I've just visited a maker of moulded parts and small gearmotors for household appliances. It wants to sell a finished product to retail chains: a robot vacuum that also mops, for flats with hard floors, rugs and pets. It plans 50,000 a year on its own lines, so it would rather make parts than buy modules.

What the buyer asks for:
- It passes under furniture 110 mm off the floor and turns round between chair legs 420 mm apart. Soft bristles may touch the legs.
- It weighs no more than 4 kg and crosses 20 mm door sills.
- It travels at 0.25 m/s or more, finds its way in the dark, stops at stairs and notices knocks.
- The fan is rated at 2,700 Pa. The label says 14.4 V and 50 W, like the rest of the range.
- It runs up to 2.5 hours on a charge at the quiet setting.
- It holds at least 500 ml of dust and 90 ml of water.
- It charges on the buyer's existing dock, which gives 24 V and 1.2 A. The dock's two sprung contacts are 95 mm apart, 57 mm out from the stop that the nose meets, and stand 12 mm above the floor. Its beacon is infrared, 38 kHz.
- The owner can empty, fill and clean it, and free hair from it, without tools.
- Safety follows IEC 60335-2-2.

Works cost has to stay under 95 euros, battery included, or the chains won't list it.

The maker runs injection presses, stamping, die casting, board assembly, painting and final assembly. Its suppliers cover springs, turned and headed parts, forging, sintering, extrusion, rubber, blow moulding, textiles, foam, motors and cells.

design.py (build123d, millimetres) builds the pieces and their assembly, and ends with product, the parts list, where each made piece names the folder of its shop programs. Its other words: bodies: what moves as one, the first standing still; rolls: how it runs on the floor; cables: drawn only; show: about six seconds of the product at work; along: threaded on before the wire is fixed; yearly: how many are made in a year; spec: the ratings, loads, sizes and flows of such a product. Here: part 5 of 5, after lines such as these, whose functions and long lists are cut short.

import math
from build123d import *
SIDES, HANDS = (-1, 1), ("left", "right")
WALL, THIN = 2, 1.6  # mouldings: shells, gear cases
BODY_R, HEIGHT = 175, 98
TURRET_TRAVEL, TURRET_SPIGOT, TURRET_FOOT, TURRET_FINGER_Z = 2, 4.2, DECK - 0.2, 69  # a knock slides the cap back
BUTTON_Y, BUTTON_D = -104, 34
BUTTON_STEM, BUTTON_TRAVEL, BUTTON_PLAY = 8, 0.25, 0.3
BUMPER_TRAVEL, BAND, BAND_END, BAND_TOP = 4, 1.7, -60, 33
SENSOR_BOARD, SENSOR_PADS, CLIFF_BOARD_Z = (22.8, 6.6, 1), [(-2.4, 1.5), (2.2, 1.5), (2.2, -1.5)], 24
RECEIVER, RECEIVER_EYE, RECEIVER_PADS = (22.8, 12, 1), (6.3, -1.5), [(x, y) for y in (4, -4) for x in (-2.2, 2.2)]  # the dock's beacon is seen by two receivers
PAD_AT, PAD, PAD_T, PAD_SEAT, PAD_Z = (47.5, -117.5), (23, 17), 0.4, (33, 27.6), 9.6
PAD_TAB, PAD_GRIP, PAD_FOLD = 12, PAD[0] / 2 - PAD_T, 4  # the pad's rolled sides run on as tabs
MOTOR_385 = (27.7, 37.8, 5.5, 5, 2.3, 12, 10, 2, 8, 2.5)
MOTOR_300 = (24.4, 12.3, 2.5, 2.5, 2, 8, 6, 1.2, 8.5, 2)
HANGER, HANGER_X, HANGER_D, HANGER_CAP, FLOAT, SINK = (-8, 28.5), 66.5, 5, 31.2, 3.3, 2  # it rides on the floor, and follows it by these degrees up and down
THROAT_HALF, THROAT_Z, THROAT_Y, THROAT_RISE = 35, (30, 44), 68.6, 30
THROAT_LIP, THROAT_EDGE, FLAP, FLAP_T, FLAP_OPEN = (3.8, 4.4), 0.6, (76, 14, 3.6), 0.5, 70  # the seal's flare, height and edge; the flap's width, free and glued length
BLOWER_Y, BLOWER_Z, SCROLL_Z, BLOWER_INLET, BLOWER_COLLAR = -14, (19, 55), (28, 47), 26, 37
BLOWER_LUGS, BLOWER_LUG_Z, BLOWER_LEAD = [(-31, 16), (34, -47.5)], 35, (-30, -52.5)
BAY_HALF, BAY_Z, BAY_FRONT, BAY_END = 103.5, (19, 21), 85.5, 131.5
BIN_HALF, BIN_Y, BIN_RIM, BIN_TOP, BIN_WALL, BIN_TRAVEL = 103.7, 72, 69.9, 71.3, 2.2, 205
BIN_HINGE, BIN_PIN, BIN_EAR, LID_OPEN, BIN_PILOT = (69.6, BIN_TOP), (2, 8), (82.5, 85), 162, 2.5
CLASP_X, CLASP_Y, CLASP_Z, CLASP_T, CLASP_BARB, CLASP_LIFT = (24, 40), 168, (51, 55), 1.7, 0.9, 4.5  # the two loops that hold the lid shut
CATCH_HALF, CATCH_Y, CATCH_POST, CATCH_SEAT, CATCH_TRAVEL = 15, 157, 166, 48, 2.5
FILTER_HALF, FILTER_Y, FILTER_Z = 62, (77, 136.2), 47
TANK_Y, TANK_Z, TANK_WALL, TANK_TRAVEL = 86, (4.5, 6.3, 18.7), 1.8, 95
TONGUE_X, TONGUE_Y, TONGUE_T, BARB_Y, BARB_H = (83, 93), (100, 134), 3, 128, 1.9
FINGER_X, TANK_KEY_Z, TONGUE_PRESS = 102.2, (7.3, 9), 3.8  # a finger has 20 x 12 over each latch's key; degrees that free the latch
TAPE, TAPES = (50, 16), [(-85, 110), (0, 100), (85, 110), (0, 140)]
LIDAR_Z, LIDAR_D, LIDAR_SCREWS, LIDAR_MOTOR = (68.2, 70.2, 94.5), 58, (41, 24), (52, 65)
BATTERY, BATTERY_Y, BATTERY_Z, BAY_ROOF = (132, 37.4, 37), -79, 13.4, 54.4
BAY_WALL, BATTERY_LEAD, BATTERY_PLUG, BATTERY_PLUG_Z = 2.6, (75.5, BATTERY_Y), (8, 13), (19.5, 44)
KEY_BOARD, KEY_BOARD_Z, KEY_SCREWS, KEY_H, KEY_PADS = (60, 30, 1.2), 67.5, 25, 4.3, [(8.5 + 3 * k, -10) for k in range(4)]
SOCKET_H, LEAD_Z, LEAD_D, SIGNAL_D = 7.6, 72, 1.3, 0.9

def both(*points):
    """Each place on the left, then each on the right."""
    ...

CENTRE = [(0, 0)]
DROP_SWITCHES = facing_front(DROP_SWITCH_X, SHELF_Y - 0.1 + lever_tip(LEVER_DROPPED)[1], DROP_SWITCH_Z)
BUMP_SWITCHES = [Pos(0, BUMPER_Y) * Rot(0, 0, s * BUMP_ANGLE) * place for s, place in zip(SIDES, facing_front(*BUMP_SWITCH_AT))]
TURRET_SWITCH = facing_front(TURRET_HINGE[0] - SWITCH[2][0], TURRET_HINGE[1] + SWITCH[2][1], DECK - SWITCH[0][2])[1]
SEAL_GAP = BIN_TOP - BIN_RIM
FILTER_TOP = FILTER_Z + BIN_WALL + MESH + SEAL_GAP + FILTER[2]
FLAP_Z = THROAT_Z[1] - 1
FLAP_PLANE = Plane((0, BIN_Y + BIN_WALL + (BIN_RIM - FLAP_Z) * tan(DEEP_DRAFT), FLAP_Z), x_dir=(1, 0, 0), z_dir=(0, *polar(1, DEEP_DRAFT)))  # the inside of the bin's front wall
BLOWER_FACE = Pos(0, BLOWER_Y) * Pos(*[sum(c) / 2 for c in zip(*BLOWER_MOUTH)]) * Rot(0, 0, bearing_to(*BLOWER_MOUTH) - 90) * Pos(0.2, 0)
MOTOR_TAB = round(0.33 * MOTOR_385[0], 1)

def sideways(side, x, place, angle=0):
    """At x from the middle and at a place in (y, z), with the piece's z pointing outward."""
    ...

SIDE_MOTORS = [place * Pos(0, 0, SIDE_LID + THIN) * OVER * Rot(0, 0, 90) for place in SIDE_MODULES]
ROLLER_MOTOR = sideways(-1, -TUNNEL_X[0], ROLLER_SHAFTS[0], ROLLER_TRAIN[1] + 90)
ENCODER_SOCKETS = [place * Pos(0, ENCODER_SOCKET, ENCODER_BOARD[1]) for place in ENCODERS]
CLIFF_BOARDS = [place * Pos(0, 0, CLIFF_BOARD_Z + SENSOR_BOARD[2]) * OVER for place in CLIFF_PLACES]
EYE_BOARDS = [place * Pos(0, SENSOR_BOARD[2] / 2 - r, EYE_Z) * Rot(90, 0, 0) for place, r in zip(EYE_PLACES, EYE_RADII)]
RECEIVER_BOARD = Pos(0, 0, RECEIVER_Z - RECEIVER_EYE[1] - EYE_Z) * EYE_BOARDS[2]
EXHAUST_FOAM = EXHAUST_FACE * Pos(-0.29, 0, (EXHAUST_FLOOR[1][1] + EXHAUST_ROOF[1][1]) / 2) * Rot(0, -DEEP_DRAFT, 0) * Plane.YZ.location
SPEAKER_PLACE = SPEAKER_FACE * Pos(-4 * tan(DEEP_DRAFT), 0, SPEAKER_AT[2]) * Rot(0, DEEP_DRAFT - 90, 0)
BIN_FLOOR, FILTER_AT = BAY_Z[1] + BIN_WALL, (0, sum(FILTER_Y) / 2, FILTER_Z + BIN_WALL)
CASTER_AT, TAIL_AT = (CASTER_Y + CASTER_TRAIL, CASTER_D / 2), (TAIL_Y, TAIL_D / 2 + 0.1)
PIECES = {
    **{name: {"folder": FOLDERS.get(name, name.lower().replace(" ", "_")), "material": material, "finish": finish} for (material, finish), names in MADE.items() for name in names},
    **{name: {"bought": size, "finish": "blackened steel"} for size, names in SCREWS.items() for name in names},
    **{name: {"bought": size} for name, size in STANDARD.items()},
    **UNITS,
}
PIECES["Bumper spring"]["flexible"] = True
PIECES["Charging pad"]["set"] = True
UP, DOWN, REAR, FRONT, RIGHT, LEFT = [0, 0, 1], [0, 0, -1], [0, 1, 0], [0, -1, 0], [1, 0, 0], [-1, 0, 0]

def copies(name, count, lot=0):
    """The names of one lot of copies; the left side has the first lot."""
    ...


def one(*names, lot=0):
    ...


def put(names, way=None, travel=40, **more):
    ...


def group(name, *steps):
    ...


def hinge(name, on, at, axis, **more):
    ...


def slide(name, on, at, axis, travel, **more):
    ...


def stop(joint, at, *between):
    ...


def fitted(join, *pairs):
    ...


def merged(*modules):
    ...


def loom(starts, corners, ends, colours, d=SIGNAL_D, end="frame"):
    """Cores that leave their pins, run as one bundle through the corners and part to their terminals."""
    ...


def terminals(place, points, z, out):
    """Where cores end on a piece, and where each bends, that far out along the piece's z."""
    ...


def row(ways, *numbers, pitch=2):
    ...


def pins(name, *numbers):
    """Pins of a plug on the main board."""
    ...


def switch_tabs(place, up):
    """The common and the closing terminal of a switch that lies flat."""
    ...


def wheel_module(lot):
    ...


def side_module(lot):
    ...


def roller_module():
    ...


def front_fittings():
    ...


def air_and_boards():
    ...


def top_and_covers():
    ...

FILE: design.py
def dust_bin():
    hinge_pins, clasps = copies("Bin hinge pin", 2), {f"{hand} lid clasp": CLASP_LIFT for hand in HANDS}
    loop = lambda s: [[min(s * x for x in CLASP_X), CLASP_Y - 0.5, CLASP_Z[0] - 1], [max(s * x for x in CLASP_X), CLASP_Y + 3, BIN_TOP - SEAL_GAP]]
    return {
        "bodies": {"bin": one("Bin", "Inlet flap", "Catch spring", "Catch washer", "Catch screw"), "bin catch": ["Bin catch-1"],
                   "bin lid": [*one("Bin lid", "Lid gasket", "Filter frame", "Frame gasket", "Filter mesh", "Filter gasket", "Fine filter"), *hinge_pins]},
        "joins": fitted("press", ("Bin lid-1", hinge_pins)) + [["Filter frame-1", "Bin lid-1", "snap"]]  # the filter is shut in between frame and lid
        + fitted("glue", ("Filter frame-1", one("Filter mesh", "Frame gasket")), ("Filter mesh-1", "Filter gasket-1"), ("Bin lid-1", "Lid gasket-1"), ("Bin-1", "Inlet flap-1")),
        "limbs": [{"name": name, "of": "Bin lid-1", "box": loop(s), "at": [s * sum(CLASP_X) / 2, CLASP_Y + CLASP_T / 2, BIN_RIM], "axis": RIGHT, "range": [0, CLASP_LIFT]} for name, s in zip(clasps, SIDES)]
        + [{"name": "inlet flap", "of": "Inlet flap-1", "box": [[-FLAP[0], BIN_Y, FLAP_Z - FLAP[1] - 1], [FLAP[0], FILTER_Y[0], FLAP_Z]], "at": list(FLAP_PLANE.origin + FLAP_PLANE.z_dir * FLAP_T), "axis": RIGHT, "range": [0, FLAP_OPEN]}],
        "joints": [slide("bin", "frame", (0, BIN_Y, BAY_Z[1]), REAR, BIN_TRAVEL, comes_out=True, after={"bin catch": CATCH_TRAVEL}),
                   slide("bin catch", "bin", (0, CATCH_POST, CATCH_SEAT), DOWN, CATCH_TRAVEL),
                   hinge("bin lid", "bin", (0, *BIN_HINGE), RIGHT, range=[0, LID_OPEN], holds_by="hand", after={"bin catch": CATCH_TRAVEL, "bin": BIN_TRAVEL, **clasps})],
        "stops": [stop("bin", 0, "Bin-1", "Chassis-1"), stop("bin catch", 0, "Bin catch-1", "Catch washer-1"), stop("bin catch", CATCH_TRAVEL, "Bin catch-1", "Bin-1"),
                  stop("bin lid", 0, "Lid gasket-1", "Bin-1"), stop("bin lid", LID_OPEN, "Bin lid-1", "Bin-1")],
        "springs": [{"copy": "Catch spring-1", "from": ["bin", [0, CATCH_POST, BIN_FLOOR]], "to": ["bin catch", [0, CATCH_POST, CATCH_SEAT]]}],
        "order": [
            group("sieve", put("Filter frame-1"), put("Frame gasket-1", FRONT), put("Filter mesh-1", UP), put("Filter gasket-1", UP), put("Fine filter-1", UP)),
            group("lid", put("Bin lid-1"), put("Lid gasket-1", DOWN), put("@sieve", DOWN)),
            group("dust bin", put("Bin-1"), put("Inlet flap-1", path=[[0, 5, 0], [0, 0, 50]]), put("Catch spring-1", UP, 60), put("Bin catch-1", UP, 60),
                  put("Catch washer-1", UP), put("Catch screw-1", UP), put("@lid", UP), put(hinge_pins[0], LEFT), put(hinge_pins[1], RIGHT)),
            put("@dust bin", REAR, BIN_TRAVEL)],
    }

def mop():
    hooks, loops, latches = copies("Hook tape", len(TAPES)), copies("Loop tape", len(TAPES)), {f"{hand} tank latch": TONGUE_PRESS for hand in HANDS}
    tongue = lambda s: [[min(s * x for x in TONGUE_X) - 0.5, TONGUE_Y[0], TANK_KEY_Z[0] - 0.5], [max(s * x for x in TONGUE_X) + 0.5, BODY_R, TANK_Z[2] + BARB_H + 1]]
    return {
        "bodies": {"tank": [*one("Tank", "Tank floor", "Filler plug", "Tail pin", "Cloth", "Cloth pile", "Cloth hem", "Cloth edging"), *copies("Wick", 2), *hooks, *loops], "tail roller": ["Tail roller-1"]},
        "joins": fitted("snap", ("Tank floor-1", [*copies("Wick", 2), "Tail pin-1"]), ("Tank-1", "Filler plug-1")) + fitted("glue", ("Tank floor-1", hooks))
        + fitted("sew", ("Cloth-1", loops + one("Cloth pile", "Cloth hem", "Cloth edging"))) + [["Tank floor-1", "Tank-1", "weld"]],
        "joints": [slide("tank", "frame", (0, TANK_Y, TANK_Z[2]), REAR, TANK_TRAVEL, comes_out=True, after=latches), hinge("tail roller", "tank", (0, *TAIL_AT), RIGHT)],
        "limbs": [{"name": name, "of": "Tank-1", "box": tongue(s), "at": [s * sum(TONGUE_X) / 2, TONGUE_Y[0], TANK_Z[2] - TONGUE_T / 2], "axis": LEFT, "range": [0, TONGUE_PRESS]} for name, s in zip(latches, SIDES)],
        "stops": [stop("tank", 0, "Tank-1", "Chassis-1")],
        "order": [
            group("tail", put("Tail roller-1"), put("Tail pin-1", RIGHT)),
            group("mop", put("Tank floor-1"), put(copies("Wick", 2), DOWN), put("Tank-1", UP), put("Filler plug-1", UP), put("@tail", DOWN), *[put(list(tapes), DOWN) for tapes in zip(hooks, loops)],
                  put("Cloth-1", DOWN), put("Cloth pile-1", DOWN), put("Cloth hem-1", DOWN), put("Cloth edging-1", DOWN)),
            put("@mop", REAR, TANK_TRAVEL)],
    }


def top_loop(x, z):
    """Slack over the main board, so that the top can stand beside the robot while its leads are plugged."""
    return [(x, -82, z), (-55, -82, z), (-55, -73, z), (-12, -73, z)]


def side_leads(lot):
    hand, side, z = HANDS[lot], SIDES[lot], LEAD_Z
    via = lambda *corners: [(side * x, y, z) for x, y, z in corners]
    sensor = lambda name, board, out, *corners: loom(pins(f"{hand} {name}"), via(*corners), terminals(board, SENSOR_PADS, 0, -out), "red black white")
    drop_y = DROP_SWITCHES[lot].position.Y + 4.4
    wheel_bight = (78, -22, z - 1), (79, -22, z - 12)  # slack for the arm's drop
    brush_tabs = both((0.33 * MOTOR_300[0], 0))[::-side]  # the right motor is wired the other way round, so that both brushes sweep toward the mouth
    pad_tab = terminals(Pos(side * (PAD_AT[0] - PAD_GRIP + PAD_FOLD / 2), PAD_AT[1], PAD_Z), CENTRE, WALL + PAD_T, 38)
    return [
        *loom(pins(f"{hand} wheel"), via((78, -66, z - 1), *wheel_bight), terminals(ENCODER_SOCKETS[lot], row(6), SOCKET_H, 3), "red black orange grey white blue", end=f"{hand} arm"),
        *loom(pins(f"{hand} drop"), via((104, -80, z), (104, drop_y, z)), switch_tabs(DROP_SWITCHES[lot], 4), "yellow black"),
        *loom(pins(f"{hand} brush"), via((95, -98, z)), terminals(SIDE_MOTORS[lot], brush_tabs, -MOTOR_300[1] - MOTOR_300[3], -12), "red black"),
        *loom(pins(f"{hand} bump"), via((36, -140, z), (44, -142, 62), (84, -128, 62)), switch_tabs(BUMP_SWITCHES[lot], 22), "yellow black"),
        *sensor("front cliff", CLIFF_BOARDS[3 * lot], 22, (60, -138, z), (60, -138, 56)),
        *sensor("eye", EYE_BOARDS[1 + 2 * lot], 5, (56, -135, z - 3), (69, -131, 66), (72, -122, 60)),
        *sensor("side cliff", CLIFF_BOARDS[3 * lot + 1], 46, (90, -126, z), (104, -112, z)),
        *sensor("rear cliff", CLIFF_BOARDS[3 * lot + 2], 10, (105, -72, z - 4), (105, 43, z - 4), (137, 45.5, z - 4), (137, 45.5, 36)),  # round the wheel housing
        *sensor("side eye", EYE_BOARDS[4 * lot], 6, (78, -106, z), (100, -105, z), (140, -66, z), (151, -38, z)),
        *loom(pins("pads", 2 - lot), via((-16, -140, z), (0, -137, 66), (30, -137, 66), (33, -138, 54)) if side < 0 else via((26, -138, z), (33, -138, 54)), pad_tab, ("black", "red")[lot], LEAD_D),
    ]


# Rails: the battery gives 14.4 V, 7 A on three pins a pole, behind a slow fuse and a main switch that the start key closes and the processor holds, to the motor
# drivers, the encoders and the blower; a step-down converter gives 5 V, 2 A, from the pack or the dock, to the lidar, the amplifier and the sensors' pulsed emitters;
# a regulator gives 3.3 V, 0.5 A to the processor, the mapping computer, the gyroscope and the receivers. The pads bring 24 V to the charger, which gives the pack
# 1.2 A and 16.7 V by itself. Wheel motors: one DRV8870 bridge each, limited to 0.65 A, with their Hall encoders on the six-way "wheel" leads. Roller (3 A at its peak,
# on a 3 A plug) and side brushes: one MOSFET, diode and shunt each, on the "roller" and "brush" leads. Lidar: data and a MOSFET for its motor on the "lidar" lead.
# Blower: its own driver, with supply, speed and tacho on the "blower" lead. Cliff and obstacle sensors: analogue inputs, each on a plug of its own. Dock receivers:
# two inputs on the "dock" lead. Bump, drop and turret switches and the two keys: inputs on their own leads; each stops the drives.
BATTERY_PINS, BATTERY_CORES = [(-1.5, -4.5), (1.5, -4.5), (-1.5, -1.5), (1.5, -1.5), (-1.5, 1.5), (-1.5, 4.5), (1.5, 4.5)], "red red red white black black black"
CABLES = [
    *side_leads(0), *side_leads(1),
    *loom(pins("battery"), [(61, -58, LEAD_Z - 2), (76, -72, 64)], terminals(Pos(*BATTERY_LEAD), BATTERY_PINS, BATTERY_PLUG_Z[1], 10), BATTERY_CORES, LEAD_D),
    *loom(terminals(Pos(*BATTERY_LEAD), BATTERY_PINS, BATTERY_PLUG_Z[0], -4.6), [],
          terminals(sideways(1, BATTERY[0] / 2, (BATTERY_Y, BATTERY_Z + 1.5)), [(1.5 * k, 0) for k in (-3, -2, -1, 0, 1, 3, 2)], 0, 2), BATTERY_CORES, LEAD_D),
    *loom(pins("roller"), [(-41, -53, LEAD_Z), (-41, -42, 63), (-41, 4, 63)],
          [t for x, y in both((MOTOR_TAB, 0)) for t in terminals(Pos((ROLLER_MOTOR * Pos(x, y, -MOTOR_385[1] - 4.2)).position), CENTRE, 1.2, 6)], "red black", LEAD_D, "brush housing"),
    *loom(pins("blower"), [(*BLOWER_LEAD, LEAD_Z), (*BLOWER_LEAD, 17.5)], terminals(sideways(-1, 6, (BLOWER_Y - 17, 20.2)), [(1.4 * k - 2.1, 0) for k in range(4)], 0, 5), "red black blue yellow", LEAD_D),
    *loom(pins("lidar", 1, 2, 3), [*top_loop(15, 71.5), (-12, -56, 71.5), (-12, -47, 69.3)], terminals(Pos(0, 0, sum(LIDAR_Z[:2]) / 2) * Rot(90, 0, 0), row(3), LIDAR_D / 2 + 2, 7), "red black white"),
    *loom(pins("lidar", 4, 5), [*top_loop(24, 68.5), (-4, -54, 68.5), (40, -53, 68.5), (60, -44, 62), (60, -26, 51.4)], terminals(Pos(LIDAR_MOTOR[0], 0, 51.4) * Rot(90, 0, 0), both((0.33 * MOTOR_300[0], 0)), 1.2, 8), "red black"),
    *loom(pins("turret"), [*top_loop(8, 65.5), (-12, -58, 65.5), (-58, -52, 68.8), (-58, 36, 68.8), (-44, 42, 68.8)], switch_tabs(TURRET_SWITCH, -4), "yellow black"),
    *loom(pins("speaker"), [(-62, -56, LEAD_Z), (-84, -56, LEAD_Z), (-101, -36, 68), (-103, 57, 68)], terminals(SPEAKER_PLACE, [(8.5, -2.5), (8.5, 2.5)], 3.1, 10), "red black"),
    *loom(pins("middle eye"), [(-5, -138, LEAD_Z), (-5, -142, 60)], terminals(EYE_BOARDS[2], SENSOR_PADS, 0, -8), "red black white"),
    *loom(pins("dock"), [(-9, -143, LEAD_Z - 1)], terminals(RECEIVER_BOARD, RECEIVER_PADS, 0, -5), "red black white blue"),
    *loom(pins("keys"), [(37, -123, 71.5), (37, -90, 71.5), (46, -90, 71.5), (46, -121, 71.5), (55, -121, 70), (55, -86, 68.5), (33, -84, 68.5), (33, -112, 71.5)],
          terminals(Pos(0, BUTTON_Y, KEY_BOARD_Z), KEY_PADS, KEY_BOARD[2], 3.6), "red black white blue"),
]


def at_work(seconds, **moves):
    turns = {"left brush": 240, "right brush": -240, "roller": 420, "lidar": 300, "fan": 600}
    return {**{name: rate * seconds for name, rate in turns.items()}, **{name.replace("_", " "): value for name, value in moves.items()}}


product = {
    "name": "Xbot robot vacuum with mop",
    "yearly": 50000,
    "pieces": PIECES,
    **merged({"bodies": {"frame": ["Chassis-1"]}}, front_fittings(), wheel_module(0), wheel_module(1), side_module(0), side_module(1), roller_module(), air_and_boards(), dust_bin(), top_and_covers(), mop()),
    "cables": CABLES,
    "rolls": {"along": FRONT, "wheels": [["left wheel", "Tyre-1"], ["right wheel", "Tyre-2"], ["caster wheel", "Caster wheel-1"], ["tail roller", "Tail roller-1"]]},
    "show": [
        {"move": {"start key": BUTTON_TRAVEL}, "seconds": 0.3},
        {"move": at_work(3, roll=320, start_key=0), "seconds": 3, "steady": True},
        {"move": at_work(3.4, roll=324, bumper=BUMPER_TRAVEL, turret=TURRET_TRAVEL, brush_housing=FLOAT / 2), "seconds": 0.4, "steady": True},
        {"move": at_work(5.8, roll=120, bumper=0, turret=0, brush_housing=0, caster=180), "seconds": 2.4, "steady": True},
    ],
    "spec": {"size": [2 * BODY_R, 2 * BODY_R, HEIGHT], "grams": 3600, "volts": 14.4, "watts": 50, "run_hours": 2.5,
             "flows": [
                 {"of": "air", "bar": 0.027, "in": [0, round(THROAT_Y) - 6, THROAT_Z[0] + 4], "out": [14, FILTER_AT[1], FILTER_Z - 3], "open": {"inlet flap": FLAP_OPEN}, "bore": 7},
                 {"of": "air", "bar": 0.027, "in": [0, FILTER_AT[1], FILTER_TOP + 5], "out": [0, BLOWER_Y, BLOWER_Z[1] - 3], "bore": 7},
                 {"of": "air", "bar": 0.005, "in": list((BLOWER_FACE * Pos(-5, 0, sum(SCROLL_Z) / 2)).position), "out": list((EXHAUST_FOAM * Pos(0, 0, -8)).position), "bore": 7}]},
}
